**Hand-over after the visit to the dental laboratories**

They mill crowns and bridges from zirconia blanks and send them out for sintering, which costs them a day. They want a bench-top sintering furnace of their own in each laboratory. I see 400 a year.

**The work**
- Thirty crowns in one firing, on two levels, with pieces up to 20 mm tall.
- Firing in air. The zirconia suppliers' schedules go up to 1530 °C.
- The work must come out unstained.

**The place**
- A bench beside people at desks, in fine plaster and zirconia dust. Firings last hours, so it has to be quiet.
- At most 430 mm wide, 380 deep and 870 high.
- At most 30 kg, so that two people can set it up.
- One 230 V socket on a 16 A circuit, plus a network cable and a USB stick for programs.
- Somebody will put things on top: allow 10 kg.

**The user**
- A technician loads it with tongs and picks the program standing up. The screen should be at least 9 inches.
- Opening or closing takes no more than 30 s.
- If the power fails, nothing may drop or swing by itself.

**Safety**
- IEC 61010-1 and 61010-2-010.
- Nothing live within reach while the furnace is open.
- A trapped finger meets no more than 150 N.
- Outer faces that a hand can rest on stay at or below 60 °C.

**Money and making**
- Works cost: 2,600 euros.
- We're a laboratory-equipment firm with the usual workshop and assembly hall. Our suppliers cover castings, plastics and rubber mouldings, machining, sheet metal, extrusions, springs, glass, technical ceramics, insulation, printed parts, circuit boards, wiring and surface finishing.

## Design

## What the firing asks for

Thirty crowns on two levels fit two round trays with Ø60 faces: 2 × 28.3 cm² gives 1.9 cm² each. A 28 mm ring between trays leaves 25 mm for the work, against the 20 asked. The chamber is an oval of 144 x 120 mm, 130 high, with a heater in each end.

I rate the furnace at 1560 °C, just over the suppliers' 1530, and at 2 kW.

Load cases:
- **Lifting:** table and ram 1.6 kg, with both rings and trays, carriage 0.4 and work 0.5 make 25 N. With friction I estimate 40 N.
- **Motor stalled on a shut furnace:** about 210 N in the screw.
- **Goods on top:** 100 N on the cover.

## Getting hot work in and out

| Choice | Options | Decision |
|---|---|---|
| Opening | front door; rising hood; bottom lift | **Bottom lift.** A door swings its glowing face toward the user. A hood moves the heaters and their live leads at every firing. A downward mouth also keeps hot air in. |
| Heaters | molybdenum disilicide; silicon carbide | **Silicon carbide.** Disilicide needs low voltage. A 2 kVA transformer weighs about 12 kg and takes 23 kg to 35, over the limit. It also costs money, and the oxide can stain zirconia. |
| Lift drive | belt with brake; trapezoidal screw | **Screw.** At a lead angle of 3.3° it locks itself, so a power cut leaves the table where it is. |
| Cooling | fan; rising air | **Rising air.** A fan hums for hours and draws in dust. |

## One deck carries everything

The deck is a 10 mm plate at 225 mm. The lift hangs below it; two Ø16 posts and a column carry the head above it. The deck's lift seats are bored in one set-up, so ram, rods and screw stay parallel.

Stroke is 155 mm. With a 20 mm carriage and two 3 mm buffers, the lift needs 181 mm between deck and drive plate. That height also takes a 10.4 inch screen, in a front that leans back 20° to face a standing user. Supply, filter, safety relay and the main boards stand on the floor round the lift.

Mass decides the metal. Deck, head floor and top cover hold about 1.6 litres; in steel they'd add 8 kg and take the machine to 31 kg.

## Closing firmly, pinching gently

A Tr12x2 screw runs at 240 rpm: 8 mm/s, or 19 s for the stroke. At 0.6 A the motor gives 0.12 N m × 1.5 × 2π × 0.27 / 2 mm = 150 N. That current is allowed only with the plate within 2.6 mm of its seat. Elsewhere it is 0.25 A, or 62 N against the 40 N load.

The table rides on a sprung ram. The spring's rate is about 1.08 N/mm, and it is fitted 67 mm short of its free length: 72 N. The last 2 mm of lift bring 74 N; less 16 N for ram and table and 5 for the work, 53 N is left for seal, wiper and switches. A hollow silicone ring seals it.

If a finger is in the way, the ram gives. Halfway through its 27 mm the finger meets 80.5 × 1.08 − 16 = 71 N, and the motor should stall there.

The ram runs in a bronze bush in the pedestal and floats 0.16 mm a side in the carriage, so two guides don't fight. Table and mouth have matching steps with 1.5 mm of play, which block any straight path for the glow.

## Heat inside, wires outside

Two helical heaters in series make 15 ohms. 2 kW takes √(2000/15) = 11.5 A and 173 V. The mains can still give 2 kW at 26 ohms, so there is 75% in hand for ageing. The glowing parts cover 2 × π × 2.2 × 12.4 = 171 cm², slits included.

The wall is 39 to 51 mm thick: fibre liner, fibre backing and 10 mm of microporous panel, with staggered joints. Each heater hangs dry by a Ø28 shoulder on a ceramic collar, free to grow. Its contacts sit above the lid.

Air enters through 61 holes of Ø10 in the head floor (4,790 mm²) and low rear slots, passes the polished can and leaves by the upper slots.

## Dead before a finger fits

Two switches in series read the ram itself, through a striker. They close 2.6 and 0.4 mm before the plate is seated, and if either opens, a relay breaks both heater poles. A lid cut-out at 250 °C and a comparator at 1600 °C sit in the same chain and need no program. The comparator has a thermocouple of its own, in a second sheath: if it shared the controller's and that slipped or broke, both could read low.

## Pieces and how they're made

At 400 a year, dies for housings would load each unit heavily. The cost aim therefore points to plate, sheet, bar and extrusions.

| Pieces | Material | Process and what it asks |
|---|---|---|
| Deck, front frame, drive plate, carriage, head floor, top cover | aluminium 6061-T6 | milled; inside corners take a cutter |
| Side frames | aluminium 6061-T6 | laser blank, milled edges; bare, to bond |
| Pedestal, piston, stays | aluminium 6061-T6 | turned |
| Column, heat sink, lead ducts | aluminium 6063-T6 | extruded; one section throughout |
| Shell, heat shield, side plates, floor, rear panel | aluminium 5052-H32 | laser; bends or rolled corners where needed |
| Posts, guide rods, ram head, can pillars | stainless steel 303 | bright bar, turned or tapped |
| Ram, lift plate, seat ring, can, lid, heater tabs | stainless steel 304 | tube or laser-cut sheet |
| Table, mouth ring, liner, backing, roof | ceramic fibre board | milled or sawn; thick sections |
| Ring, tray, pins | ceramic Al2O3 | pressed or extruded, fired |
| Caps, collars, spacers | ceramic steatite | pressed, fired; no undercuts |
| Heater rods | ceramic SiC | isostatic tube, helix cut before firing |
| Control, power and key boards | FR4 | etched, placed, soldered |
| Closing spring | stainless steel 304 | coiled |
| Buffers; glass tape, display pads | rubber NBR; foam | cut from sheet |

Bought: motor, screw and nut, belt, pulleys, bearings, bushes, seal, switches, relays, supply, filter, inlet, fuses, display, glass, computer, thermocouples, terminal block, cut-out, nickel braids, hose clips, wiper, grommets, feet, hot-surface signs, fasteners and the microporous jacket.

## Order of assembly

1. Screw rods, stays, column, posts and pedestal to the deck.
2. Add carriage with screw, drive plate, motor and belt.
3. Lower the ram through pedestal and carriage and pin its piston. Fit switches and lift plate.
4. Add side frames, touch front, equipped floor and rear panel.
5. Fit the head floor, centred on the raised plate. Stack the insulation and close the lid.
6. Hang heaters and thermocouples, and wire up through the open sides.
7. Fit side plates, shell with its signs, shield and cover. Set on the ceramics, test earth and insulation, fire and calibrate.

## Check against the brief

| Target | Verdict |
|---|---|
| 430 x 380 x 870 mm | met: 383 x 342 x 780, heat sink included, mains plug not |
| 30 kg | met: about 23 kg |
| 30 crowns, 20 mm tall, two levels | room is there: 1.9 cm² each, 25 mm; to be tested with real work. Both rings and trays go with every furnace and into its works cost, as a single level would leave 0.9 cm² each |
| 1530 °C, no staining | to be tested; rated 1560 °C |
| 230 V, 16 A | met: 11.5 A for heaters, about 0.5 A for the rest |
| Network, USB | met: both sockets at the rear |
| Quiet, dust | no fan to hum or draw dust in, but the air slots are open to it; both to be tested |
| 10 kg on top | met: below 10 MPa in the 6 mm cover, about 25 in the head floor and 58 in the side frames, where 6061-T6 yields at about 240 |
| 9 inch screen | met: 10.4 inch |
| 30 s | met: 19 s |
| Power failure | met: the screw locks, as its 3.3° lie under a friction angle of about 6°, even at a friction of 0.1 |
| Live parts | both poles stay open until the plate is 0.4 mm from its seat, or 2.6 if one switch sticks; to be tested. But a single relay opens them, and if its contacts weld, the heaters can stay live in the open furnace: it needs a second relay in series, and a check that both have opened |
| IEC 61010 | to be tested |
| 150 N on a finger | estimated 71 N rising, and 115 N falling, where 25 N of weight adds to the 90 at which the motor stalls; to be measured |
| 60 °C outside | missed: I estimate 65 °C on shell and head floor and up to 85 on the heat sink, so hot-surface signs stand low on the shell, at front and sides, and over the heat sink; to be measured. Before release all three also need guards that stay at or below 60 °C, let the cooling air through and leave the tongs room under the head, within the size, mass and cost allowed; their gaps, openings and fixings have to be worked out. So has the top cover's temperature, which I haven't estimated; above 60 °C it needs a guard too |
| 2,600 euros | not costed; served by mains-voltage heaters and housings without dies. Pieces, bought units and hours have yet to be priced and added up |

Weak spots, accepted unless a change is named:
- Above a bare tray there is 66.5 mm to the head, but only 34.5 above a second level. Tongs will be tight there: 20 mm work leaves 14.5. This stays open until loading has been tried; if it fails, deck and head must go up for a longer stroke, and 90 mm of height are free for that.
- At 1560 °C the rods run near 1590 °C, so the controller tapers their power from 1250 °C.
- There is no emergency stop, only the touch front and the mains switch at the rear, so that need is missed. Before release the front needs a stop that cuts the heaters and halts the lift without the program, and leaves no hand trapped though the screw locks. Two things have to be worked out: its place, as only 30 mm of the front is left beside the glass, with the side frames behind; and a way to free a hand under the table, which can be pushed down against its spring but not up.
- The belt is changed from below.

The model doesn't yet have the guards, the second relay or the front stop.

design.py (build123d, millimetres) builds the pieces and their assembly, and ends with product, the parts list, where each made piece names the folder of its shop programs. Its other words: bodies: what moves as one, the first standing still; joins: how the copies of a body hold; joints: a tree, each at 0 in the pose drawn; after: joints that move first; holds_by: the pair that keeps a setting, or hand, or load; stops: copies that meet at the end of a range; couples: gears, screws, belts and cables; followers: pushed along until they touch; springs: their two ends; cables: drawn only; order: each copy with the way it comes from, and how far; show: about six seconds of the product at work; in_place: wound, tied or threaded where it sits; carries: the load of its use; yearly: how many are made in a year; spec: the ratings, loads, sizes and flows of such a product; drives: what moves each axis; tools: tool points with their payload; unit: two parts of one bought reducer or screw; harnesses: wires and cables with their ends, holds and runs, cut to length; tolerances: datums, sizes and fits that matter, by piece. Part 1 of 5:

FILE: design.py
"""Bench-top dental sintering furnace with a bottom lift: 1560 C, 230 V, 2 kW."""

from math import acos, cos, degrees, radians, sin, tan

from build123d import *


def polar(radius, angles):
    return [(radius * cos(radians(a)), radius * sin(radians(a))) for a in angles]


def grid(xs, ys, centre=(0, 0)):
    return [(centre[0] + x, centre[1] + y) for x in xs for y in ys]


def row(pitch, count):
    return [pitch * (k - (count - 1) / 2) for k in range(count)]


def at_z(points, z):
    return [(x, y, z) for x, y in points]


def at_y(points, y):
    return [(x, y, z) for x, z in points]


UP, DOWN, LEFT, RIGHT, FORE, AFT = (0, 0, 1), (0, 0, -1), (-1, 0, 0), (1, 0, 0), (0, -1, 0), (0, 1, 0)
ON_BASE = (Align.CENTER, Align.CENTER, Align.MIN)
HANGING = (Align.CENTER, Align.CENTER, Align.MAX)
IN_FRONT = (Align.CENTER, Align.MAX, Align.CENTER)
BEHIND = (Align.CENTER, Align.MIN, Align.CENTER)

# Metric fasteners, by thread size
PITCH = {3: 0.5, 4: 0.7, 5: 0.8, 6: 1.0}
CLEARANCE = {3: 3.4, 4: 4.5, 5: 5.5, 6: 6.6}
CAP_HEAD = {3: (5.5, 2.5), 4: (7, 3), 5: (8.5, 4), 6: (10, 5)}  # diameter, key
BUTTON_HEAD = {3: (5.7, 1.65, 2), 4: (7.6, 2.2, 2.5)}  # diameter, height, key
SUNK_HEAD = 2.24  # times the thread size
END_THREAD, PLATE_THREAD, SHORT_THREAD = 15, 8, 7.1  # depth in the ends of bars, in plates, and under a face that shows
BREAK, LEAD_IN = 0.4, 0.5  # chamfers of turned pieces
CLOSE_FIT = 0.04  # off the shaft
NUT = {3: (5.5, 2.4), 4: (7, 3.2)}  # flats, height
WASHER = {3: (7, 3.2, 0.5), 4: (9, 4.3, 0.8)}  # outside, bore, thickness
TOOTH_WASHER_D, TOOTH_WASHER_T, WASHER_TEETH, WASHER_NOTCH = 8, 0.5, 8, (1.8, 1.2)  # DIN 6797 A, M4, pressed flat
CLINCH = {3: (4.2, 6.3, 1.5), 4: (5.4, 7.9, 2)}  # shank, body, height
CLINCH_SHANK_L, SET_SCREW_L = 0.9, {3: 5, 4: 5}

# Ratings. New rods of 0.016 ohm cm make 15 ohms in series: phase control holds them to 2 kW at 174 V and 11.5 A rms,
# and the mains still gives 2 kW when they have aged by 75%. Holding 1560 C takes about 570 W, with the rods at 1590 C;
# from 1250 C the controller tapers the power, to 800 W at 1560 C, which keeps them under 1600 C
MAINS_VOLTS, MAINS_AMPS, HEATER_OHMS = 230, 11.5, 15

# Base; the lift's axis is x = y = 0
BASE_W, BASE_Z, REAR_Y = 380, 3, 130
DECK_TOP, DECK_T, DECK_RIM, DECK_LIP, DECK_FRONT_Y = 225, 10, 6, 1.5, -121
CORNER_R, DECK_REAR_R, EDGE_R = 12, 4, 3
DECK_Z, RIM_Z = DECK_TOP - DECK_T, DECK_TOP - DECK_RIM
DECK_STEP_Y = -89  # front of the step under the deck
PLAY = 0.3  # round panels that lie in a rebate
PANEL_R, STRIP_R, CUT_R = 2, 3, 0.5  # corners of panels and boards, of strips, and of cut-outs

# Front frame, in its own plane: x across, y up the slope, z out of the face
TILT, FRAME_L, FRAME_T = 20, 219.5, 28
FRONT_OUT = (0, -cos(radians(TILT)), sin(radians(TILT)))
FRONT_IN = tuple(-v for v in FRONT_OUT)
FRONT = Plane((0, DECK_FRONT_Y - FRAME_L / 2 * sin(radians(TILT)), RIM_Z - FRAME_L / 2 * cos(radians(TILT))), RIGHT, FRONT_OUT)
GLASS_W, GLASS_H, GLASS_T, GLASS_R, TAPE_T = 320, 210, 3, 5, 0.5
GLASS_SEAT = GLASS_T + TAPE_T
SCREEN_X, SCREEN_W, SCREEN_H = -14, 212, 159
GROOVE_X, GROOVE_Y, GROOVE_L, GROOVE_W, GROOVE_DEPTH = 112, 17, 100, 8, 1
KEY_Y, KEY_D = -63, 15
DISPLAY_W, DISPLAY_H, DISPLAY_T = 225.5, 176.5, 9
FRAME_WEB, FRAME_POCKET, FRAME_POCKET_R = 14.5, (350, 208), 9
DISPLAY_PLAY, DISPLAY_RELIEF_D, DISPLAY_RELIEFS = 0.5, 7, grid(row(DISPLAY_W - 3, 2), row(DISPLAY_H - 3, 2), (SCREEN_X, 0))
BAR_W, BAR_L, BAR_T = 20, 202, 2
PAD_W, PAD_L, PAD_T, PAD_R = 10, 100, 3, 1
BAR_XS = [SCREEN_X + x for x in row(180, 2)]
BAR_SCREWS = grid(BAR_XS, row(190, 2))
KEY_BOARD, KEY_BOARD_AT = (22, 156), (GROOVE_X + 3, -4)

# Side plates: they come off for wiring and service. Their flanges and hooks, and the frames behind them
SKIN_T, SKIN_FLANGE, SKIN_TOP, SEAM = 2, 16, RIM_Z - 0.1, 1
SIDE_T, SIDE_RIM, SIDE_WINDOW_R = 15, 10, 9
SKIN_X = BASE_W / 2 - SKIN_T
SIDE_SCREW_X = SKIN_X - SIDE_T / 2
INNER_W = 2 * (SKIN_X - PLAY)
HOOK_T, HOOK_L, HOOK_FOOT, HOOK_TOE, HOOK_Y, HOOK_GAP = 1.5, 100, 20, 10, 7.5, 2
HOOK_Z = -FRAME_T - SIDE_RIM - HOOK_GAP  # in the front frame's plane
SKIN_SCREW_ZS = (55, 170)
DECK_SCREW_YS, FLOOR_SCREW_YS, REAR_SCREW_ZS, FRAME_SCREW_YS = (-55, 20, 95), (-120, -15, 90), (35, 112, 190), (-50, 65)
DECK_SCREWS, FLOOR_SCREWS, REAR_SCREWS, FRAME_SCREWS, SKIN_SCREWS = (
    grid((-SIDE_SCREW_X, SIDE_SCREW_X), v) for v in (DECK_SCREW_YS, FLOOR_SCREW_YS, REAR_SCREW_ZS, FRAME_SCREW_YS, SKIN_SCREW_ZS))

# Floor and what stands on it, mains to the right and signals to the left
FOOT_H, FOOT_D, FOOT_WEB, FLOOR_T, FLOOR_FRONT_Y = 6, 20, 2.5, 3, -166.5
FLOOR_TOP = FOOT_H + FLOOR_T
FEET = grid(row(332, 2), (-148, 112))
FLOOR_SLOT = (4, 30)
FLOOR_SLOTS = grid(row(10, 10), (0,), (-120, 10)) + grid(row(10, 10), (0,), (120, -40))
HATCH_AT, HATCH_OPENING, HATCH, HATCH_T, HATCH_R = (0, 59), (48, 98), (74, 112), 1.5, 6  # under the belt, the pulleys and the motor's screws
HATCH_HOLES = grid(row(62, 2), row(68, 2))
BOARD_T, BOARD_HOLE, BOARD_INSET, STANDOFF_L = 1.6, 3.2, 4, 12
BOARD_Z = FOOT_H + STANDOFF_L
CONTROL_BOARD, CONTROL_AT = (120, 90), (-111, -86)
POWER_BOARD, POWER_AT = (100, 70), (120, -100)
COMPUTER, COMPUTER_AT = (100, 72), (-106, 88)
CONTROL_POSTS, POWER_POSTS, COMPUTER_POSTS = (
    grid(row(w - 2 * BOARD_INSET, 2), row(h - 2 * BOARD_INSET, 2), at)
    for (w, h), at in ((CONTROL_BOARD, CONTROL_AT), (POWER_BOARD, POWER_AT), (COMPUTER, COMPUTER_AT)))
STANDOFFS = CONTROL_POSTS + POWER_POSTS + COMPUTER_POSTS
SUPPLY, SUPPLY_AT, SUPPLY_HOLES = (97, 99, 30), (8, -105), grid(row(55, 2), (0,))
FILTER, FILTER_AT, FILTER_HOLES, FILTER_EAR = (50, 60, 30), (145, 36), grid((0,), row(75, 2)), 1
RELAY_AT, RELAY_HOLES, RELAY_EAR = (82, 30), grid((0,), row(60, 2)), 2.5
HATCH_SCREWS, SUPPLY_SCREWS, FILTER_SCREWS, RELAY_SCREWS = (
    [(at[0] + x, at[1] + y) for x, y in points]
    for at, points in ((HATCH_AT, HATCH_HOLES), (SUPPLY_AT, SUPPLY_HOLES), (FILTER_AT, FILTER_HOLES), (RELAY_AT, RELAY_HOLES)))

# Rear panel, places as (x, z)
PANEL_T, MAINS_X = 2, 145
BACK_Y = REAR_Y - SKIN_T  # its outer face
PANEL_Y, PANEL_W = BACK_Y - PANEL_T, INNER_W - 2 * SKIN_T
PANEL_SLOT = (4, 30)
PANEL_SLOTS = grid(row(10, 12), (145, 185), (-105, 0))
INLET_AT, INLET_CUT, INLET_PITCH, INLET_FLANGE = (MAINS_X, 75), (32.5, 25), 42, 3
INLET_SCREWS = grid(row(INLET_PITCH, 2), (0,), INLET_AT)
FUSES, FUSE_THREAD, FUSE_HOLE_D = grid(row(30, 2), (120,), (MAINS_X, 0)), 12, 12.5
SWITCH_AT, SWITCH_CUT = (MAINS_X, 170), (22.2, 30.2)
EARTH_STUDS = grid((110, 90, 70, 50), (35,))  # one wire each: inlet, deck, floor, lid
PORT_PLAY, PORTS = 1, [(-22, 16, 13.5), (8, 14.5, 15.5)]  # RJ45 and twin USB-A: x on the computer, width, height
SINK_AT, SINK_W, SINK_L, SINK_H, SINK_BASE, FIN_T, FIN_COUNT = (72, 130), 82, 130, 18, 6, 2, 9
SINK_HOLES = grid(row(70, 2), row(110, 2))
SSR_CUT, SSR_HOLES, SSR_EAR = (48, 61), grid((5,), row(47.6, 2)), 4
SSR_AT = (SINK_AT[0] + SSR_HOLES[0][0], SINK_AT[1])
SINK_SCREWS, SSR_SCREWS = ([(SINK_AT[0] + x, SINK_AT[1] + z) for x, z in points] for points in (SINK_HOLES, SSR_HOLES))

# Head
HEAD_W, HEAD_R, HEAD_Z, TOP_Z = 260, 14, 429, 780
COVER_T, COVER_GAP, SHELL_T, SHELL_SEAM = 6, 1, 1.5, 0.4
COVER_Z = TOP_Z - COVER_T
SHELL_H = COVER_Z - COVER_GAP - HEAD_Z
VENT_W, VENT_H, VENT_PITCH, VENT_COUNT, SIDE_VENT_COUNT, VENT_DROP = 3, 6.5, 7.1, 30, 31, 10.5
REAR_VENT, REAR_VENT_ZS, REAR_VENT_COUNT = (4, 70), (55, 288), 12  # air comes in below and leaves above, on each side of the seam
VENT_XS, VENT_YS = row(VENT_PITCH, VENT_COUNT), row(VENT_PITCH, SIDE_VENT_COUNT)
REAR_VENTS = grid(VENT_XS[:REAR_VENT_COUNT] + VENT_XS[-REAR_VENT_COUNT:], REAR_VENT_ZS)
HEAD_INNER_W, HEAD_INNER_R = HEAD_W - 2 * SHELL_T, HEAD_R - SHELL_T
SHELL_PLAY = 0.6  # round what the bent shell slides over
SIGN_W, SIGN_T, SIGN_Z = 20, 0.3, HEAD_Z + 20
SIGNS = [((0, -HEAD_W / 2, SIGN_Z), FORE), ((-HEAD_W / 2, 0, SIGN_Z), LEFT), ((HEAD_W / 2, 0, SIGN_Z), RIGHT), ((SINK_AT[0], BACK_Y, 207), AFT)]  # the last is over the heat sink
STRIP_W, STRIP_H, STRIP_Z = 40, 300, 600
STRIP_HOLES = grid(row(20, 2), row(90, 4))
STRIP_SCREWS = [(x, STRIP_Z + z) for x, z in STRIP_HOLES]
SEAT_T, SEAT_D, SEAT_SCREWS = 3, 196, polar(91, range(0, 360, 60))
HEAD_FLOOR_T, HEAD_OPENING = 8, 166
HEAD_FLOOR_Z = HEAD_Z + SEAT_T
HEAD_FLOOR_TOP = HEAD_FLOOR_Z + HEAD_FLOOR_T
SHELL_SCREWS = grid((-100, -20, 20, 100), (HEAD_FLOOR_Z + HEAD_FLOOR_T / 2,))
AIR_HOLE_D = 10  # cooling air rises from these holes round the can, and leaves by the slots
AIR_HOLES = (polar(118, [*range(12, 43, 6), *range(138, 169, 6), *range(192, 349, 6)])
             + polar(132, [a + b for a in (225, 315) for b in row(6, 7)] + [27, 33, 39, 45, 135, 141, 147, 153]))

# Posts and column
POST_D, POSTS = 16, grid(row(236, 2), (0,))
POST_L = HEAD_FLOOR_Z - DECK_TOP
COLUMN_W, COLUMN_DEPTH, COLUMN_R, COLUMN_Y = 150, 32, 4, 112
COLUMN_WALL, COLUMN_PORT_D, COLUMN_PORT_XS = 2.5, 9.8, row(70, 3)
COLUMN_SCREWS, SEAT_FLAT_Y = grid(COLUMN_PORT_XS, (COLUMN_Y,)), COLUMN_Y - COLUMN_DEPTH / 2 - 1
CABLE_HOLE_D, CABLE_HOLES = 18, grid(row(106, 2), (114,))
DUCT_D, DUCT_SEAT_D, DUCT_SEAT, DUCT_EAR_W = 20, 20.2, 3, 28

# Lift table and firing stack
PEDESTAL_D, PEDESTAL_H = 80, 35
PLATE_D, PLATE_T, PLATE_TOP = 155, 5, 276
PLATE_Z = PLATE_TOP - PLATE_T
SEAL_BORE, SEAL_CORD, SEAL_GROOVE_D = 142, 4, 152
SEAL_WALL, SEAL_GROOVE_DEPTH = 0.5, 3
TABLE_STEPS = [(140, 10), (120, 19), (93, 31), (78, 48), (68, 52.5)]  # diameter, top
TABLE_EDGE_R, PIN_HOLE_D = 1, 5.2
TABLE_BOSS = (58, TABLE_STEPS[-1][1] + 4)  # centres the spacer ring
PIN_D, PIN_L, PIN_PROUD, PINS = 5, 20, 0.5, polar(32, range(0, 360, 60))
RING_D, RING_BORE, RING_H = 70, 61.5, 28
WINDOW_W, WINDOW_H, WINDOW_R, WINDOW_TURN = 29, 12.5, 9, 43
TRAY_T, TRAY_BOSS_D, TRAY_BOSS_H = 4, 60, 1.5
TROUGH_D, TROUGH_DEPTH, TROUGH_R = 55, 3, 2
RING_Z = PLATE_TOP + TABLE_STEPS[-1][1] + PIN_PROUD
TRAY_Z = RING_Z + RING_H
LEVELS = (0, RING_H + TRAY_T)  # the second ring stands on the first tray

# Lift drive
CLOSING, OVERTRAVEL, PISTON_TRAVEL = HEAD_Z - PLATE_TOP, 2, 27  # at a pinch the motor stalls when the ram has given way by half of its travel
STROKE = CLOSING + OVERTRAVEL
DRIVE_Z, DRIVE_T, DRIVE_W, DRIVE_FRONT_Y, DRIVE_WAIST_Y, DRIVE_TAIL_W, DRIVE_REAR_Y = 24, 10, 88, -20, 48, 58, 121
DRIVE_TOP = DRIVE_Z + DRIVE_T
ROD_D, ROD_SEAT, ROD_BUSH_D, RODS = 10, 3, 14, grid(row(64, 2), (0,))
BUFFER_D, BUFFER_BORE, BUFFER_T = 20, ROD_D - 0.8, 3
CARRIAGE_Z, CARRIAGE_T, CARRIAGE_DEPTH, CARRIAGE_NOSE_W, CARRIAGE_NOSE_Y = DRIVE_TOP + BUFFER_T, 20, 36, 54, 43
CARRIAGE_TOP = CARRIAGE_Z + CARRIAGE_T
LEDGE_L, LEDGE_W, LEDGE_T, MILLED_R = 16, 12, 3, 6
STAY_D, STAY_L, STAYS = 12, DECK_Z - DRIVE_TOP, grid(row(40, 2), (COLUMN_Y,))
RAM_D, RAM_BORE, RAM_Z, RAM_FLAT, RAM_FLAT_W = 25, 19, 35.5, 0.5, 8
RAM_GROUND_D = RAM_D - 0.12  # at 175 C it has grown by 0.07, and still has 0.05 of play in a cold bush of 25 H7
RAM_PASSAGE_D = RAM_D + 0.2  # the ram floats in the carriage, which keeps the table within 1 of the mouth's axis
RAM_SEAT_D, RAM_SEAT, RAM_PRESS = 20, 10, 0.06
RAM_FLANGE_D, RAM_FLANGE_T, RAM_SPIGOT_D, RAM_SPIGOT_H = 50, 5, 20, 9
RAM_TOP = PLATE_Z - RAM_FLANGE_T
RAM_L = RAM_TOP - RAM_Z
TABLE_RECESS_D, TABLE_RECESS_H = RAM_SPIGOT_D + 0.2, RAM_SPIGOT_H - PLATE_T + 1
CROSS_PIN_D, CROSS_PIN_L, CROSS_PIN_Y, CROSS_PIN_Z = 4, 40, 17, 48  # it stands out in front, for pliers
PIN_SLOT_W, PIN_SLOT_L, PIN_SLOT_Z = CROSS_PIN_D + 0.4, CROSS_PIN_D + PISTON_TRAVEL, CROSS_PIN_Z + PISTON_TRAVEL / 2
PISTON_D, PISTON_L, PISTON_Z, PISTON_THREAD, KEY_HOLE_D = 18.5, 100, 42, 10, 8
SPRING_D, SPRING_WIRE, SPRING_COILS, SPRING_FREE = 18, 2, 32, 181
SPRING_Z = PISTON_Z + PISTON_L
SPRING_L = RAM_TOP - RAM_SEAT - SPRING_Z
STRIKER_D, STRIKER_BORE, STRIKER_L, STRIKER_NOTCH = 6, 3.2, 35, (8, 6)
STRIKER_Y, STRIKER_Z = RAM_FLAT - RAM_D / 2, RAM_Z + RAM_FLAT_W / 2
PLATE_SCREWS = polar(18, range(90, 360, 120))
GUIDE_D, GUIDE_L, WIPER_H, PEDESTAL_SPIGOT_D, PEDESTAL_SPIGOT_H = 32, 25, 5, 34, 5
GUIDE_Z = DECK_TOP + PEDESTAL_H - WIPER_H - GUIDE_L
PEDESTAL_BORE, PEDESTAL_THREAD, PEDESTAL_SCREWS = RAM_D + 1, 8, polar(30, range(45, 360, 90))
SCREW_Y, SCREW_D, LEAD = 28, 12, 2
LEAD_NUT_D, LEAD_NUT_FLANGE_L, LEAD_NUT_FLANGE_T, LEAD_NUT_XS = 20, 44, 5, row(32, 2)
LEAD_NUT_BORE, LEAD_NUT_POCKET, LEAD_NUT_COUNTERBORE = LEAD_NUT_D + 0.5, (LEAD_NUT_FLANGE_L + 1, LEAD_NUT_D + 1), (8, 4)
FIXED_BEARING, FREE_BEARING = (8, 12.5, 22, 7), (5, 8.5, 16, 5)  # 608 and 625: bore, inner ring, outside, width
FIXED_BEARING_Z, FREE_BEARING_Z, FREE_SEAT = DRIVE_TOP - FIXED_BEARING[3], DECK_Z, FREE_BEARING[3] + 1
RETAINER_L, RETAINER_W, RETAINER_T, RETAINER_R, RETAINER_BORE, RETAINER_XS = 82, 28, 1.5, 5, 18, row(70, 2)
BELT_PITCH, BELT_W, BELT_BACK, BELT_TOOTH, BELT_CENTRES = 2, 6, 0.65, 0.75, 54.9  # GT2, 80 teeth
SCREW_TEETH, SCREW_PULLEY_D, MOTOR_TEETH, MOTOR_PULLEY_D = 30, 18.6, 20, 12.2
PULLEY_Z, PULLEY_H, PULLEY_FLANGE, PULLEY_FACE, PULLEY_SET_Z, SHAFT_FLAT = 10.5, 13, 0.5, 7, 21, 0.5
MOTOR_Y, MOTOR_W, MOTOR_L, MOTOR_SPIGOT_D, MOTOR_SHAFT_D, TAKE_UP = SCREW_Y + BELT_CENTRES, 42.3, 40, 22, 5, 3
MOTOR_SLOT_W, MOTOR_HOLES = MOTOR_SPIGOT_D + 0.2, grid(row(31, 2), row(31, 2))  # NEMA 17
MOTOR_SCREWS = [(x, MOTOR_Y + y) for x, y in MOTOR_HOLES]
RAIL_T, RAIL_X, RAIL_W, RAIL_Z, RAIL_FLANGE, RAIL_TOE_X, RAIL_TOE_Z = 2, -80, 36, 14, 20, -8, 40
RAIL_HOLE_D, RAIL_HOLES, RAIL_SETTING = 5, grid(row(22, 2), (-13,)), 1
RAIL_Y = DRIVE_FRONT_Y - RAIL_T
BRACKET_X, BRACKET_Y, BRACKET_Z, BRACKET_EAR_X, BRACKET_RELIEF, BRACKET_RELIEF_DEPTH = -42, -49, 191, 9, 3, 8
BRACKET_NOTCH = (24, 18, STRIP_R)  # about its lower edge: the striker rises into it
RAIL_TOP_SCREWS = [(at[0] + x, at[1] + y) for at in ((RAIL_X, DRIVE_FRONT_Y), (BRACKET_X, BRACKET_Y)) for x, y in RAIL_HOLES]
RAIL_TOE_SCREWS = grid((-38, -16), (DRIVE_Z + DRIVE_T / 2,))
LIMIT_BODY, LIMIT_HOLES, LIMIT_SETTING = (28, 10.3, 16), [(-11.1, -2.8), (11.1, -13.1)], 3
PLUNGER_X, PLUNGER_H, PLUNGER_TRAVEL, PLUNGER_PRESS = 9.1, 2.8, 2, 1.6  # V3: it trips after 1.2, and has 0.4 to spare at buffers and seat
INTERLOCK_H, INTERLOCK_TRAVEL, INTERLOCK_Y = 5, 4.5, BRACKET_Y + LIMIT_BODY[1] / 2  # its longer plunger trips with the plate 2.6 short of the seat
HOME_X, HOME_Y, HOME_Z = -64, DRIVE_FRONT_Y + LIMIT_BODY[1] / 2, CARRIAGE_Z - PLUNGER_H + PLUNGER_PRESS
SHUT_X, SHUT_Y, SHUT_Z = -PLUNGER_X, INTERLOCK_Y + LIMIT_BODY[1], STRIKER_Z + STRIKER_D / 2 + CLOSING + PLUNGER_H - PLUNGER_PRESS
HOME_SCREWS, SHUT_SCREWS = [(HOME_X + x, HOME_Z + z) for x, z in LIMIT_HOLES], [(SHUT_X + x, SHUT_Z - z) for x, z in LIMIT_HOLES]

# Hot zone
LABYRINTH, FIBRE_PLAY, CERAMIC_PLAY = 1.5, 0.4, 0.5
CHAMBER_W, CHAMBER_DEPTH, CHAMBER_Z, CHAMBER_H = 144, 120, 478, 130  # oval, with a heater in each end
LINER_D, BACKING_D, JACKET_D, JACKET_T = 172, 200, 222, 10  # the wall's three layers
STAGGER, BACKING_H, BACKING_COUNT, PLUG_H, ROOF_H = 10, 90, 2, 40, 40
BACKING_Z, PLUG_Z = CHAMBER_Z - STAGGER, CHAMBER_Z + CHAMBER_H
ROOF_Z, ROOF_RELIEF_D, ROOF_RELIEF, ROOF_PAD_T, FLOOR_PAD_T = PLUG_Z + PLUG_H, 200, 3, 15, 15
ROOF_RECESS = ROOF_PAD_T + ROOF_RELIEF
LID_Z, LID_T, LID_D, LID_EAR_W, LID_EAR_R = ROOF_Z + ROOF_H, 2, 228, 22, 8
LID_TOP = LID_Z + LID_T
HOT_GAP = 1.5  # under the lid: can and ducts grow more than the pillars
CAN_T, CAN_H = 0.5, LID_Z - HEAD_FLOOR_TOP - HOT_GAP
CAN_D = JACKET_D + FIBRE_PLAY + 2 * CAN_T
DUCT_L = CAN_H + DUCT_SEAT
PILLAR_D, PILLAR_R, PILLAR_STUD_L, PILLAR_RELIEF_D, PILLAR_THREAD, PILLAR_FLATS, PILLAR_FLAT_W = 10, 150, 12, 3.8, 12, 8, 10
PILLARS = polar(PILLAR_R, range(45, 360, 90))
SHIELD_T, SPACER_D, SPACER_H = 1.5, 14, 4
SHIELD_Z = COVER_Z - SPACER_H - SHIELD_T
FINGER_HOLE_D, FINGER_HOLES = 22, grid((0,), row(200, 2))
HEATER_X, HEATER_D, HEATER_BORE, HEATER_L, HEATER_SLIT = 53, 22, 17, 278, 2
HEATER_TIP, HEATER_LEAD, HEATER_TURNS, HEATER_HOLE_D = 10, 19, 6, 25
HEATERS, HEATER_Z = polar(HEATER_X, (0, 180)), PLUG_Z - HEATER_TURNS * HEATER_LEAD - HEATER_TIP  # the helix ends at the roof
HEATER_TOP = HEATER_Z + HEATER_L
COLLAR_D, COLLAR_L, COLLAR_FLANGE_D, COLLAR_FLANGE_T = 31, 10, 42, 4
COLLAR_BORE, COLLAR_HOLE_D, COLLAR_RECESS = HEATER_D + CERAMIC_PLAY, COLLAR_D + 0.6, (COLLAR_D + 1, COLLAR_L - LID_T - ROOF_RELIEF + 1)
SHOULDER_D, SHOULDER_H, SHOULDER_SLOPE, SHOULDER_Z = 28, 5, 2.5, LID_TOP + COLLAR_FLANGE_T - HEATER_Z  # counted on the rod
BRAID_T, BRAID_Z, BRAID_H, TAIL_D, TAIL_Z = 2, 3, 18, 5, 17.5  # as pressed, from 2.5 loose; counted on the cap
CAP_D, CAP_H, CAP_DEPTH, CAP_R = 38, 25, 22, 1.5
CAP_BORE, CAP_SPLIT = HEATER_D + 3, 5  # each half can follow its braid by 1.5 more before it meets rod or tab
CAP_Z = HEATER_TOP - CAP_DEPTH
BLADE_T, BLADE_KEY_W, BLADE_Z, SLIT_CORE_D = HEATER_SLIT - PLAY, 29, LID_TOP - COLLAR_L, HEATER_BORE - CERAMIC_PLAY
COLLAR_KEY, COLLAR_KEYWAY = (39, 5, 4), (40, 5.3)
BORE_PLUG_D, BORE_PLUG_L = HEATER_BORE - 1, 50
BAND_D, BAND_W, BAND_T, BAND_Z = 36, 9, 0.7, 2  # counted on the cap
TAB_T, TAB_FROM, TAB_TO, TAB_NOSE, TAB_NOSE_H, TAB_FOOT, TAB_SCREW_Y = 2, 23, 45, 16, 10, 17, 11
TAB_HOLES, TAB_NOSE_Z = grid((28, 40), (TAB_SCREW_Y,)), CAP_Z + BAND_Z + BAND_W - LID_TOP
TAB_SCREWS = [(way * (HEATER_X + x), way * y) for way in (1, -1) for x, y in TAB_HOLES]
PROBES, PROBE_D, PROBE_L = [(0, 50), (-33, 45)], 6, 170  # the controller's, and the limiter's
PROBE_HOLE_D, HOLDER_BORE = PROBE_D + 1, PROBE_D + 0.2
HOLDER_D, HOLDER_H, HOLDER_FLANGE_D, HOLDER_FLANGE_T, HOLDER_SET_Z, HOLDER_XS = 14, 16, 32, 4, 11, row(23, 2)
BLOCK_AT, BLOCK_SEAT, BLOCK_POLE = (0, -62), 4, 14
BLOCK_POLES, BLOCK_XS = row(BLOCK_POLE, 4), row(2 * BLOCK_POLE, 2)  # from the left: neutral, the two ends of the link, live
CUTOUT_AT, CUTOUT_XS, CUTOUT_EAR = (-56, 64), row(24, 2), 2
HOLDER_SCREWS = [(x + across, y) for x, y in PROBES for across in HOLDER_XS]
BLOCK_SCREWS, CUTOUT_SCREWS = (grid(xs, (0,), at) for xs, at in ((BLOCK_XS, BLOCK_AT), (CUTOUT_XS, CUTOUT_AT)))
CLIP_BORE, CLIP_T, CLIP_W, CLIP_REACH, CLIP_SPACER_D, CLIP_SPACER_H = 6, 0.5, 9, 9, 8, 15
CLIP_Z, CLIP_EYE = LID_TOP + CLIP_SPACER_H, (-CLIP_REACH, CLIP_BORE / 2 + CLIP_T)
CLIP_SCREWS, CLIP_TURNS = [(48, 68), (CLIP_REACH, 0)], (-20, 0)
CLIPS = [Plane.XY.rotated((0, 0, turn)).shift_origin((x, y, 0)).offset(CLIP_Z) for (x, y), turn in zip(CLIP_SCREWS, CLIP_TURNS)]
LID_SCREWS, LID_EARTH = TAB_SCREWS + HOLDER_SCREWS + BLOCK_SCREWS + CUTOUT_SCREWS + CLIP_SCREWS, polar(126, (45,))
DECK_EARTH, FRAME_EARTH = [(117, 80), (150, -70)], [(150, 60)]  # on the deck: its own earth, and the front frame's
FLOOR_EARTH, STUD_L = [(95, 85), (80, -25)], 10  # on the floor: its own earth, and the 24 V supply's
LUG_T = 0.8  # room for a ring terminal
LUG_TOP = TOOTH_WASHER_T + LUG_T  # an earth point: tooth washer, ring terminal, plain washer, nut or head
EARTH_STACK = LUG_TOP + WASHER[4][2]
TIE_MOUNT_H = 4.5
TIES = {  # what a tie mount sticks on, its place, the way it stands, the way its bundle runs
    "motor rear": ("Floor plate-1", (-53, 45, FLOOR_TOP), UP, FORE),
    "motor front": ("Floor plate-1", (-58, 16, FLOOR_TOP), UP, FORE),
    "relays left": ("Floor plate-1", (-45, -32, FLOOR_TOP), UP, RIGHT),
    "relays middle": ("Floor plate-1", (20, -30, FLOOR_TOP), UP, RIGHT),
    "relays right": ("Floor plate-1", (54, 10, FLOOR_TOP), UP, AFT),
    "relays rear": ("Floor plate-1", (54, 58, FLOOR_TOP), UP, AFT),
    "heaters": ("Deck-1", (53, 72, DECK_Z), DOWN, AFT),
    "rail low": ("Switch rail-1", (-90, RAIL_Y, 75), FORE, UP),
    "rail high": ("Switch rail-1", (-90, RAIL_Y, 170), FORE, UP),
    "mains": ("Side frame-2", (SIDE_SCREW_X, PANEL_Y - SIDE_RIM, 90), FORE, DOWN),
    "computer front": ("Side frame-1", (-SIDE_SCREW_X, -55, FLOOR_TOP + SIDE_RIM), UP, AFT),
    "computer": ("Side frame-1", (-SIDE_SCREW_X, 5, FLOOR_TOP + SIDE_RIM), UP, AFT),
    "sensors front": ("Front frame-1", tuple(FRONT.from_local_coords((-155, 25, -FRAME_WEB))), FRONT_IN, tuple(FRONT.y_dir)),
    "sensors top": ("Deck-1", (-160, -55, DECK_Z), DOWN, AFT),
    "sensors rear": ("Deck-1", (-160, 25, DECK_Z), DOWN, AFT),
    "sensors deck": ("Deck-1", (-120, 105, DECK_Z), DOWN, RIGHT),
    "display front": ("Deck-1", (-135, -55, DECK_Z), DOWN, AFT),
    "display rear": ("Deck-1", (-135, 45, DECK_Z), DOWN, AFT),
    "display low": ("Rear panel-1", (-105, PANEL_Y, 115), FORE, DOWN),
    "bar left": ("Display bar-1", tuple(FRONT.from_local_coords((BAR_XS[0], -40, -FRAME_WEB - BAR_T))), FRONT_IN, RIGHT),
    "screen": ("Display-1", tuple(FRONT.from_local_coords((SCREEN_X, -40, -GLASS_SEAT - DISPLAY_T))), FRONT_IN, RIGHT),
    "bar right": ("Display bar-2", tuple(FRONT.from_local_coords((BAR_XS[1], -40, -FRAME_WEB - BAR_T))), FRONT_IN, RIGHT),
    "deck earth": ("Rear panel-1", (117, PANEL_Y, 150), FORE, UP),
}

# Bought units, each from its own origin; boxes are (x, y, z), plates (width, height, corner radius)
FOOT_SOLE_D, FOOT_RECESS_D = 18, 9
TIE_MOUNT, TIE_MOUNT_T, TIE_BRIDGE, TIE_SLOT = (12.5, 20, 2), 1.5, (8, 9), (5, 1.6)
GROMMET_D, GROMMET_BORE, GROMMET_FLANGE_D, GROMMET_FLANGE_T = CABLE_HOLE_D + 0.5, 15, 22, 2
GROMMET_RIB_R, GROMMET_RIB_ZS = 0.5, (-2.7, -8)
SPADE_W, SPADE_T, SPADE_L, SHORT_SPADE_L, SMALL_SPADE_W = 6.3, 0.8, 10, 9, 4.8  # IEC 61210 tabs

# Display and computer
DISPLAY_DRIVER, DISPLAY_DRIVER_Y, SOCKET_DEPTH = (130, 50, 2), 45, 6
DISPLAY_SOCKETS, DISPLAY_SOCKET_Y, DISPLAY_SOCKET_H = {"touch": (-35, 12), "video": (0, 18), "backlight": (35, 14)}, 24, 7  # x, width
COMPUTER_SOCKETS = {"power": (-35, 7.5), "serial": (-24, 8), "touch": (-8, 12), "video": (11, 18), "backlight": (31, 14)}
COMPUTER_SOCKET_Y, COMPUTER_SOCKET_H = -31, 6
SPREADER, SPREADER_Y, SPREADER_H, SPREADER_FINS = (42, 36, 4), -6, 13, 9
PORT_DEPTH, RJ45_MOUTH, RJ45_Z, USB_MOUTH, USB_ZS = 21, (11.9, 14, 8.3), 7, (12.5, 9, 5.1), (3.7, 12)

# Supply, filter and relays
SUPPLY_POLE, SUPPLY_STRIP_AT, SUPPLY_STEP_Z, SUPPLY_STRIP_Z = 9.5, (15, 42.5), 7, 18
SUPPLY_POLES = row(SUPPLY_POLE, 5)  # from the left: +24 V, 0 V, earth, N, L
SUPPLY_STEP, SUPPLY_BARRIER, SUPPLY_THREAD = (95, 13), (1.5, 12, 16), 5
SUPPLY_VENT, SUPPLY_VENTS = (3, 30, 1), grid(row(8, 10), row(38, 2), (0, -6))
FILTER_STRAP, FILTER_TAB_XS, FILTER_TAB_Y, FILTER_TAB_Z = (85, 16), row(30, 2), 40, 20
RELAY_BODY, RELAY_STRAP = (33, 50, 1.5), (69, 14)
RELAY_TAB_XS, RELAY_TAB_YS, RELAY_TAB_Z = row(18, 2), row(17, 3), 50  # from the front: coil, in, out
SSR_BODY, SSR_H, SSR_NOTCH, SSR_TERMINAL_D = (44.5, 57.5, 2), 23, (21, 11), 8
SSR_TERMINAL_XS, SSR_TERMINAL_ZS, SSR_DEPTH = row(28, 2), row(43, 2), 26

# Inlet, fuses and mains switch
INLET_FACE, INLET_BODY, INLET_MOUTH, INLET_MOUTH_DEPTH, INLET_PIN = (52, 32, 6), (32, 24.5, 4), (29, 21, 3.5), 20, (5, 14.5, 2)
INLET_TABS, INLET_DEPTH = [(-6.5, -4), (6.5, -4), (0, 4)], 30  # L, N, earth
FUSE_D, FUSE_L, FUSE_TUBE_D, FUSE_END_L = 5.2, 20, 4.6, 5  # IEC 60127, 5 x 20
FUSE_COLLAR_D, FUSE_COLLAR_H, FUSE_THREAD_L, FUSE_PITCH, FUSE_NUT = 15, 3, 10, 1, (15, 3)
FUSE_BODY_D, FUSE_BODY_L, FUSE_BORE, FUSE_SEAT, FUSE_TABS, FUSE_DEPTH = 10.5, 27, 5.4, 24, row(7.6, 2), 35
FUSE_CAP_D, FUSE_CAP_H, FUSE_CAP_SLOT, FUSE_CAP_THREAD, FUSE_CAP_REACH, FUSE_CAP_SEAT = 13, 4, (9, 1.2, 1.5), 9, 3.5, 5
SWITCH_BEZEL, SWITCH_BEZEL_T, SWITCH_BODY, SWITCH_WELL = (25, 33, 1.5), 2, (22, 30, 1), (19, 9, 26)
SWITCH_TABS, SWITCH_DEPTH, BARB_W, BARB_L, BARB_H = grid(row(11, 2), row(14, 2)), 29, 10, 6, 0.6
ROCKER_W, ROCKER_SECTION, ROCKER_THROW = 18.9, [(-2, -11.5), (7, -11), (3.5, 0), (2.5, 12), (-2, 11.5)], 20

# Units of the lift
SCREW_COLLAR_D, SCREW_COLLAR_H, LEAD_PLAY, LEAD_NUT_FLANGE_W = 7.5, 1, 0.1, 20.4
PULLEY_RIM, TOOTH_DROP, TOOTH_PLAY, SPAN_TEETH = 1.9, 0.15, 0.05, 23
MOTOR_CORNER, MOTOR_SPIGOT_H, MOTOR_THREAD, MOTOR_SOCKET, MOTOR_SOCKET_Z = 4, 2, 5, (6, 16, 7), 34
MOTOR_SHAFT_L, MOTOR_FLAT_L, ROTOR_L, UNIT_PLAY = 24, 18, 35, 0.1
LIMIT_R, LIMIT_HOLE_D, LIMIT_TAB_L, LIMIT_TAB_T, LIMIT_TAB_PITCH = 2, 3.2, 9, 0.5, 8
PLUNGER, PLUNGER_R, PLUNGER_ROOT = (3, 4.2), 1, 4
ROD_BUSH, RAM_BUSH, WIPER = (ROD_BUSH_D + 0.03, ROD_D + 0.02), (GUIDE_D + 0.04, RAM_D + 0.02), (GUIDE_D + 0.15, RAM_D - 0.6)  # outside, bore; the bushes are pressed in on a mandrel, which sizes them to H7

# Units on the lid
BRAID_WRAP, TAIL_R = 120, 17.5
WORM_HOUSING, WORM_L, WORM_Y, WORM_HEAD, WORM_HEAD_X, WORM_HEAD_Y = (8.6, BAND_W, 3), 16, -22.5, 7, -14, -23
PROBE_TIP_R, PROBE_HEAD_D, PROBE_HEAD_H = 2.5, 22, 10
PROBE_TERMINALS, PROBE_TERMINAL_D, PROBE_TERMINAL_Z = polar(6.5, (45, 225)), 5, 14
BLOCK_DEPTH, BLOCK_H, BLOCK_R, BLOCK_COUNTERBORE = 22, 18, 2, 6.5
BLOCK_WELL, BLOCK_WELL_YS, BLOCK_ENTRY, BLOCK_ENTRY_Z = (5, 4), row(11, 2), (4.5, 3), 7  # wells and entries: diameter, depth
CUTOUT_STRAP, CUTOUT_D, CUTOUT_H, RESET_D, RESET_H, CUTOUT_TAB_PITCH = (32, 9), 16, 12, 3, 4, 11
CUTOUT_TAB_Z = CUTOUT_H + SHORT_SPADE_L


def seam_y(z):
    """Where the back of the front frame lies at height z."""
    return DECK_FRONT_Y + FRAME_T / cos(radians(TILT)) - (RIM_Z - z) * tan(radians(TILT))


def facing(places, way):
    """A location at each place, with its z along way."""
    return [Plane(origin=place, z_dir=way).location for place in places]


# Features, used inside BuildPart


def holes(places, along, d, depth):
    with Locations(*facing(places, along)):
        Cylinder(d / 2, depth, align=ON_BASE, mode=Mode.SUBTRACT)


def blind_threads(places, along, size, depth):
    holes(places, along, size, depth)
    holes(places, along, size - PITCH[size], depth + 2 * PITCH[size])


def sunk_holes(places, along, size, depth):
    holes(places, along, CLEARANCE[size], depth)
    with Locations(*facing(places, along)):
        Cone(SUNK_HEAD * size / 2, size / 2, (SUNK_HEAD - 1) * size / 2, align=ON_BASE, mode=Mode.SUBTRACT)


def disc(d, z0, z1, mode=Mode.ADD):
    with Locations((0, 0, z0)):
        Cylinder(d / 2, z1 - z0, align=ON_BASE, mode=mode)


def bore(d, z0, z1):
    disc(d, z0, z1, Mode.SUBTRACT)


def rims(builder, d, *heights):
    """The round edges of diameter d at these heights."""
    return [e for e in builder.edges().filter_by(GeomType.CIRCLE)
            if abs(e.radius - d / 2) < 0.001 and any(abs(e.arc_center.Z - z) < 0.001 for z in heights)]


def make_sleeve(outside, inside, height):
    with BuildPart() as sleeve:
        with BuildSketch():
            Circle(outside / 2)
            Circle(inside / 2, mode=Mode.SUBTRACT)
        extrude(amount=height)
    return sleeve.part


# Base


def make_deck():
    with BuildPart() as deck:
        with BuildSketch(Plane.XY.offset(DECK_T - DECK_RIM)) as top:
            with Locations((0, DECK_FRONT_Y - DECK_LIP)):
                Rectangle(BASE_W + 2 * DECK_LIP, REAR_Y - DECK_FRONT_Y + DECK_LIP, align=(Align.CENTER, Align.MIN))
            fillet(top.vertices().group_by(Axis.Y)[0], CORNER_R + DECK_LIP)
            fillet(top.vertices().group_by(Axis.Y)[-1], DECK_REAR_R)
        extrude(amount=DECK_RIM)
        fillet(deck.edges().group_by(Axis.Z)[-1], EDGE_R)
        with BuildSketch():
            with Locations((0, (DECK_STEP_Y + PANEL_Y - PLAY) / 2)):
                RectangleRounded(INNER_W, PANEL_Y - PLAY - DECK_STEP_Y, DECK_REAR_R)
        extrude(amount=DECK_T - DECK_RIM)
        # The deck is the lift's upper end plate; pedestal, posts and column cover all through holes
        bore(PEDESTAL_SPIGOT_D, 0, DECK_T)
        holes([(0, SCREW_Y, 0)], UP, FREE_BEARING[2], FREE_SEAT)
        holes([(0, SCREW_Y, 0)], UP, SCREW_D, DECK_T)
        holes(at_z(RODS, 0), UP, ROD_D, ROD_SEAT)
        chamfer(rims(deck, FREE_BEARING[2], 0), BREAK)
        sunk_holes(at_z(RODS, DECK_T), DOWN, 5, DECK_T)
        sunk_holes(at_z(PEDESTAL_SCREWS, 0), UP, 4, DECK_T)
        sunk_holes(at_z(COLUMN_SCREWS, 0), UP, 5, DECK_T)
        holes(at_z(STAYS, 0), UP, CLEARANCE[5], DECK_T)
        holes(at_z(POSTS, 0), UP, CLEARANCE[6], DECK_T)
        holes(at_z(CABLE_HOLES, 0), UP, CABLE_HOLE_D, DECK_T)
        blind_threads(at_z(DECK_SCREWS + RAIL_TOP_SCREWS + DECK_EARTH, 0), UP, 4, SHORT_THREAD)
    return deck.part


def make_front_frame():
    with BuildPart() as frame:
        with BuildSketch(Plane.XZ.offset(FRAME_L / 2)) as section:
            Rectangle(BASE_W, FRAME_T, align=(Align.CENTER, Align.MAX))
            fillet(section.vertices().group_by(Axis.Y)[-1], CORNER_R)
        extrude(amount=-(FRAME_L + FRAME_T))
        # The top is bevelled to lie level under the deck
        split(bisect_by=Plane((0, FRAME_L / 2, 0), z_dir=(0, cos(radians(TILT)), sin(radians(TILT)))), keep=Keep.BOTTOM)
        with BuildSketch():
            RectangleRounded(GLASS_W + 2 * PLAY, GLASS_H + 2 * PLAY, GLASS_R + PLAY)
        extrude(amount=-GLASS_SEAT, mode=Mode.SUBTRACT)
        with BuildSketch(Plane.XY.offset(-FRAME_WEB)):
            RectangleRounded(*FRAME_POCKET, FRAME_POCKET_R)
        extrude(amount=-FRAME_T, mode=Mode.SUBTRACT)
        with BuildSketch():
            with Locations((SCREEN_X, 0)):
                Rectangle(DISPLAY_W + 2 * DISPLAY_PLAY, DISPLAY_H + 2 * DISPLAY_PLAY)
            with Locations(*DISPLAY_RELIEFS):
                Circle(DISPLAY_RELIEF_D / 2)
            with Locations(KEY_BOARD_AT):
                RectangleRounded(KEY_BOARD[0] + 2 * PLAY, KEY_BOARD[1] + 2 * PLAY, BOARD_INSET)
        extrude(amount=-FRAME_T, mode=Mode.SUBTRACT)
        blind_threads(at_z(BAR_SCREWS, -FRAME_WEB), UP, 3, SHORT_THREAD)
        blind_threads(at_z(FRAME_EARTH, -FRAME_WEB), UP, 4, SHORT_THREAD)
        blind_threads(at_z(FRAME_SCREWS, -FRAME_T), UP, 4, PLATE_THREAD)
    return frame.part


def side_outline(front, rear, low, high):
    """The corners of a side, whose sloping edge lies front behind the front frame."""
    shift = front / cos(radians(TILT))
    return (seam_y(low) + shift, low), (rear, low), (rear, high), (seam_y(high) + shift, high)

def make_side_frame():
    """Carries the deck; its window opens on the boards and on the rear panel's terminals. x = 0 is its middle."""
    with BuildPart() as side:
        with BuildSketch(Plane.YZ):
            Polygon(*side_outline(0, PANEL_Y, FLOOR_TOP, DECK_Z), align=None)
        extrude(amount=SIDE_T / 2, both=True)
        with BuildSketch(Plane.YZ) as window:
            Polygon(*side_outline(SIDE_RIM, PANEL_Y - SIDE_RIM, FLOOR_TOP + SIDE_RIM, DECK_Z - SIDE_RIM), align=None)
            fillet(window.vertices(), SIDE_WINDOW_R)
        extrude(amount=SIDE_T, both=True, mode=Mode.SUBTRACT)
        holes([(0, y, DECK_Z) for y in DECK_SCREW_YS], DOWN, CLEARANCE[4], SIDE_RIM)
        holes([FRONT.from_local_coords((0, y, -FRAME_T)) for y in FRAME_SCREW_YS], FRONT_IN, CLEARANCE[4], SIDE_RIM)
        holes([(0, y, FLOOR_TOP) for y in FLOOR_SCREW_YS], UP, 4, SIDE_RIM)
        holes([(0, PANEL_Y, z) for z in REAR_SCREW_ZS], FORE, 3, SIDE_RIM)
        holes([(0, PANEL_Y, z) for z in SKIN_SCREW_ZS], FORE, 4, SIDE_RIM)
    return side.part


def make_right_side_plate():
    """x = 0 is the outer face. It hides the edges of deck step and floor, and its flange is screwed over the rear panel."""
    with BuildPart() as side:
        with BuildSketch(Plane.YZ):
            Polygon(*side_outline(SEAM, REAR_Y, BASE_Z, SKIN_TOP), align=None)
        extrude(amount=-SKIN_T)
        with Locations((0, REAR_Y, BASE_Z)):
            Box(SKIN_FLANGE, SKIN_T, SKIN_TOP - BASE_Z, align=(Align.MAX, Align.MAX, Align.MIN))
        fillet(side.edges().filter_by(Axis.Z).sort_by_distance((0, REAR_Y, BASE_Z))[0], 2 * SKIN_T)
        fillet(side.edges().filter_by(Axis.Z).sort_by_distance((-SKIN_T, BACK_Y, BASE_Z))[0], SKIN_T)
        holes([(SIDE_SCREW_X - BASE_W / 2, REAR_Y, z) for z in SKIN_SCREW_ZS], FORE, CLEARANCE[4], SKIN_T)
    return side.part


def make_left_side_plate():
    right = make_right_side_plate()
    with BuildPart() as side:
        add(right)
        mirror(about=Plane.YZ, mode=Mode.REPLACE)
    return side.part


def make_side_hook():
    """Its foot is bonded to a side plate, at x = 0; its toe slides forward behind the side frame's rim."""
    reach = SIDE_T + PLAY
    with BuildPart() as hook:
        with BuildSketch(Plane.XZ) as section:
            Polygon((0, -HOOK_FOOT), (0, 0), (-reach, 0), (-reach, HOOK_TOE), (-reach - HOOK_T, HOOK_TOE),
                    (-reach - HOOK_T, -HOOK_T), (-HOOK_T, -HOOK_T), (-HOOK_T, -HOOK_FOOT), align=None)
            for corners, radius in ((((0, 0), (-reach - HOOK_T, -HOOK_T)), 2 * HOOK_T), (((-reach, 0), (-HOOK_T, -HOOK_T)), HOOK_T)):
                fillet([section.vertices().sort_by_distance((*corner, 0))[0] for corner in corners], radius)
        extrude(amount=HOOK_L / 2, both=True)
    return hook.part


def make_floor_plate():
    with BuildPart() as floor:
        with BuildSketch():
            with Locations((0, (FLOOR_FRONT_Y + PANEL_Y - PLAY) / 2)):
                RectangleRounded(INNER_W, PANEL_Y - PLAY - FLOOR_FRONT_Y, PANEL_R)
            with Locations(*FLOOR_SLOTS):
                SlotOverall(FLOOR_SLOT[1], FLOOR_SLOT[0], rotation=90, mode=Mode.SUBTRACT)
            with Locations(HATCH_AT):
                RectangleRounded(*HATCH_OPENING, HATCH_R, mode=Mode.SUBTRACT)
        extrude(amount=FLOOR_T)
        holes(at_z(FLOOR_SCREWS, 0), UP, CLEARANCE[4], FLOOR_T)
        holes(at_z(SUPPLY_SCREWS, 0), UP, CLEARANCE[3], FLOOR_T)
        holes(at_z(FEET + FILTER_SCREWS + RELAY_SCREWS, 0), UP, CLINCH[4][0], FLOOR_T)
        holes(at_z(STANDOFFS + HATCH_SCREWS, 0), UP, CLINCH[3][0], FLOOR_T)
        holes(at_z(FLOOR_EARTH, 0), UP, 4, FLOOR_T)
    return floor.part


def make_belt_hatch():
    with BuildPart() as hatch:
        with BuildSketch():
            RectangleRounded(*HATCH, HATCH_R)
        extrude(amount=HATCH_T)
        holes(at_z(HATCH_HOLES, 0), UP, CLEARANCE[3], HATCH_T)
    return hatch.part


def make_rear_panel():
    """y = 0 is the outer face."""
    with BuildPart() as panel:
        with BuildSketch(Plane.XZ):
            with Locations((0, (FOOT_H + RIM_Z - PLAY) / 2)):
                RectangleRounded(PANEL_W, RIM_Z - PLAY - FOOT_H, PANEL_R)
            with Locations(*PANEL_SLOTS):
                SlotOverall(PANEL_SLOT[1], PANEL_SLOT[0], rotation=90, mode=Mode.SUBTRACT)
            for at, cut in ((INLET_AT, INLET_CUT), (SWITCH_AT, SWITCH_CUT), (SSR_AT, SSR_CUT)):
                with Locations(at):
                    RectangleRounded(*cut, CUT_R, mode=Mode.SUBTRACT)
            for x, w, h in PORTS:
                with Locations((COMPUTER_AT[0] + x, BOARD_Z + BOARD_T + h / 2)):
                    RectangleRounded(w + 2 * PORT_PLAY, h + 2 * PORT_PLAY, PORT_PLAY, mode=Mode.SUBTRACT)
        extrude(amount=PANEL_T)
        sunk_holes(at_y(REAR_SCREWS, 0), FORE, 3, PANEL_T)
        holes(at_y(SKIN_SCREWS + SINK_SCREWS, 0), FORE, CLEARANCE[4], PANEL_T)
        holes(at_y(INLET_SCREWS, 0), FORE, CLEARANCE[3], PANEL_T)
        holes(at_y(FUSES, 0), FORE, FUSE_HOLE_D, PANEL_T)
        holes(at_y(EARTH_STUDS, 0), FORE, 4, PANEL_T)
    return panel.part


def make_heat_sink():
    """Upright fins toward +y; the screws come out between them."""
    with BuildPart() as sink:
        with BuildSketch():
            Rectangle(SINK_W, SINK_BASE, align=(Align.CENTER, Align.MIN))
            with GridLocations((SINK_W - FIN_T) / (FIN_COUNT - 1), 0, FIN_COUNT, 1):
                Rectangle(FIN_T, SINK_H, align=(Align.CENTER, Align.MIN))
        extrude(amount=SINK_L / 2, both=True)
        holes(at_y(SINK_HOLES + SSR_HOLES, 0), AFT, 4, SINK_BASE)
    return sink.part


def make_foot():
    with BuildPart() as foot:
        Cone(FOOT_SOLE_D / 2, FOOT_D / 2, FOOT_H, align=ON_BASE)
        bore(FOOT_RECESS_D, 0, FOOT_H - FOOT_WEB)
        bore(CLEARANCE[4], 0, FOOT_H)
    return foot.part


# Touch front


def make_front_glass():
    """z = 0 is the face. The finger groove works the lift; the dimple is the stand-by key."""
    groove_r, key_r = ((w * w / 4 + GROOVE_DEPTH ** 2) / (2 * GROOVE_DEPTH) for w in (GROOVE_W, KEY_D))
    with BuildPart() as glass:
        with BuildSketch():
            RectangleRounded(GLASS_W, GLASS_H, GLASS_R)
        extrude(amount=-GLASS_T)
        wheel = Plane((GROOVE_X, GROOVE_Y, groove_r - GROOVE_DEPTH))
        with BuildSketch(wheel):
            SlotCenterToCenter(GROOVE_L - GROOVE_W, 2 * groove_r, rotation=90)
            split(bisect_by=Plane.YZ)
        revolve(axis=Axis(wheel.origin, AFT), mode=Mode.SUBTRACT)
        with Locations((GROOVE_X, KEY_Y, key_r - GROOVE_DEPTH)):
            Sphere(key_r, rotation=(90, 0, 0), mode=Mode.SUBTRACT)
    return glass.part


def make_glass_tape():
    """Bonds the glass to the frame, and key board and display to the glass."""
    with BuildPart() as tape:
        with BuildSketch():
            RectangleRounded(GLASS_W, GLASS_H, GLASS_R)
            with Locations((SCREEN_X, 0)):
                RectangleRounded(SCREEN_W, SCREEN_H, CUT_R, mode=Mode.SUBTRACT)
        extrude(amount=TAPE_T)
    return tape.part


def make_optical_bond():
    """Fills the tape's window, so that no air lies between glass and touch sensor."""
    with BuildPart() as bond:
        with BuildSketch():
            RectangleRounded(SCREEN_W - PLAY, SCREEN_H - PLAY, CUT_R)
        extrude(amount=TAPE_T)
    return bond.part


def make_display():
    """z = 0 is the face; the sockets of touch sensor, LVDS and backlight stand on its back."""
    with BuildPart() as display:
        Box(DISPLAY_W, DISPLAY_H, DISPLAY_T, align=HANGING)
        with Locations((0, DISPLAY_DRIVER_Y, -DISPLAY_T)):
            Box(*DISPLAY_DRIVER, align=HANGING)
        for x, width in DISPLAY_SOCKETS.values():
            with Locations((x, DISPLAY_SOCKET_Y, -DISPLAY_T)):
                Box(width, SOCKET_DEPTH, DISPLAY_SOCKET_H, align=HANGING)
    return display.part
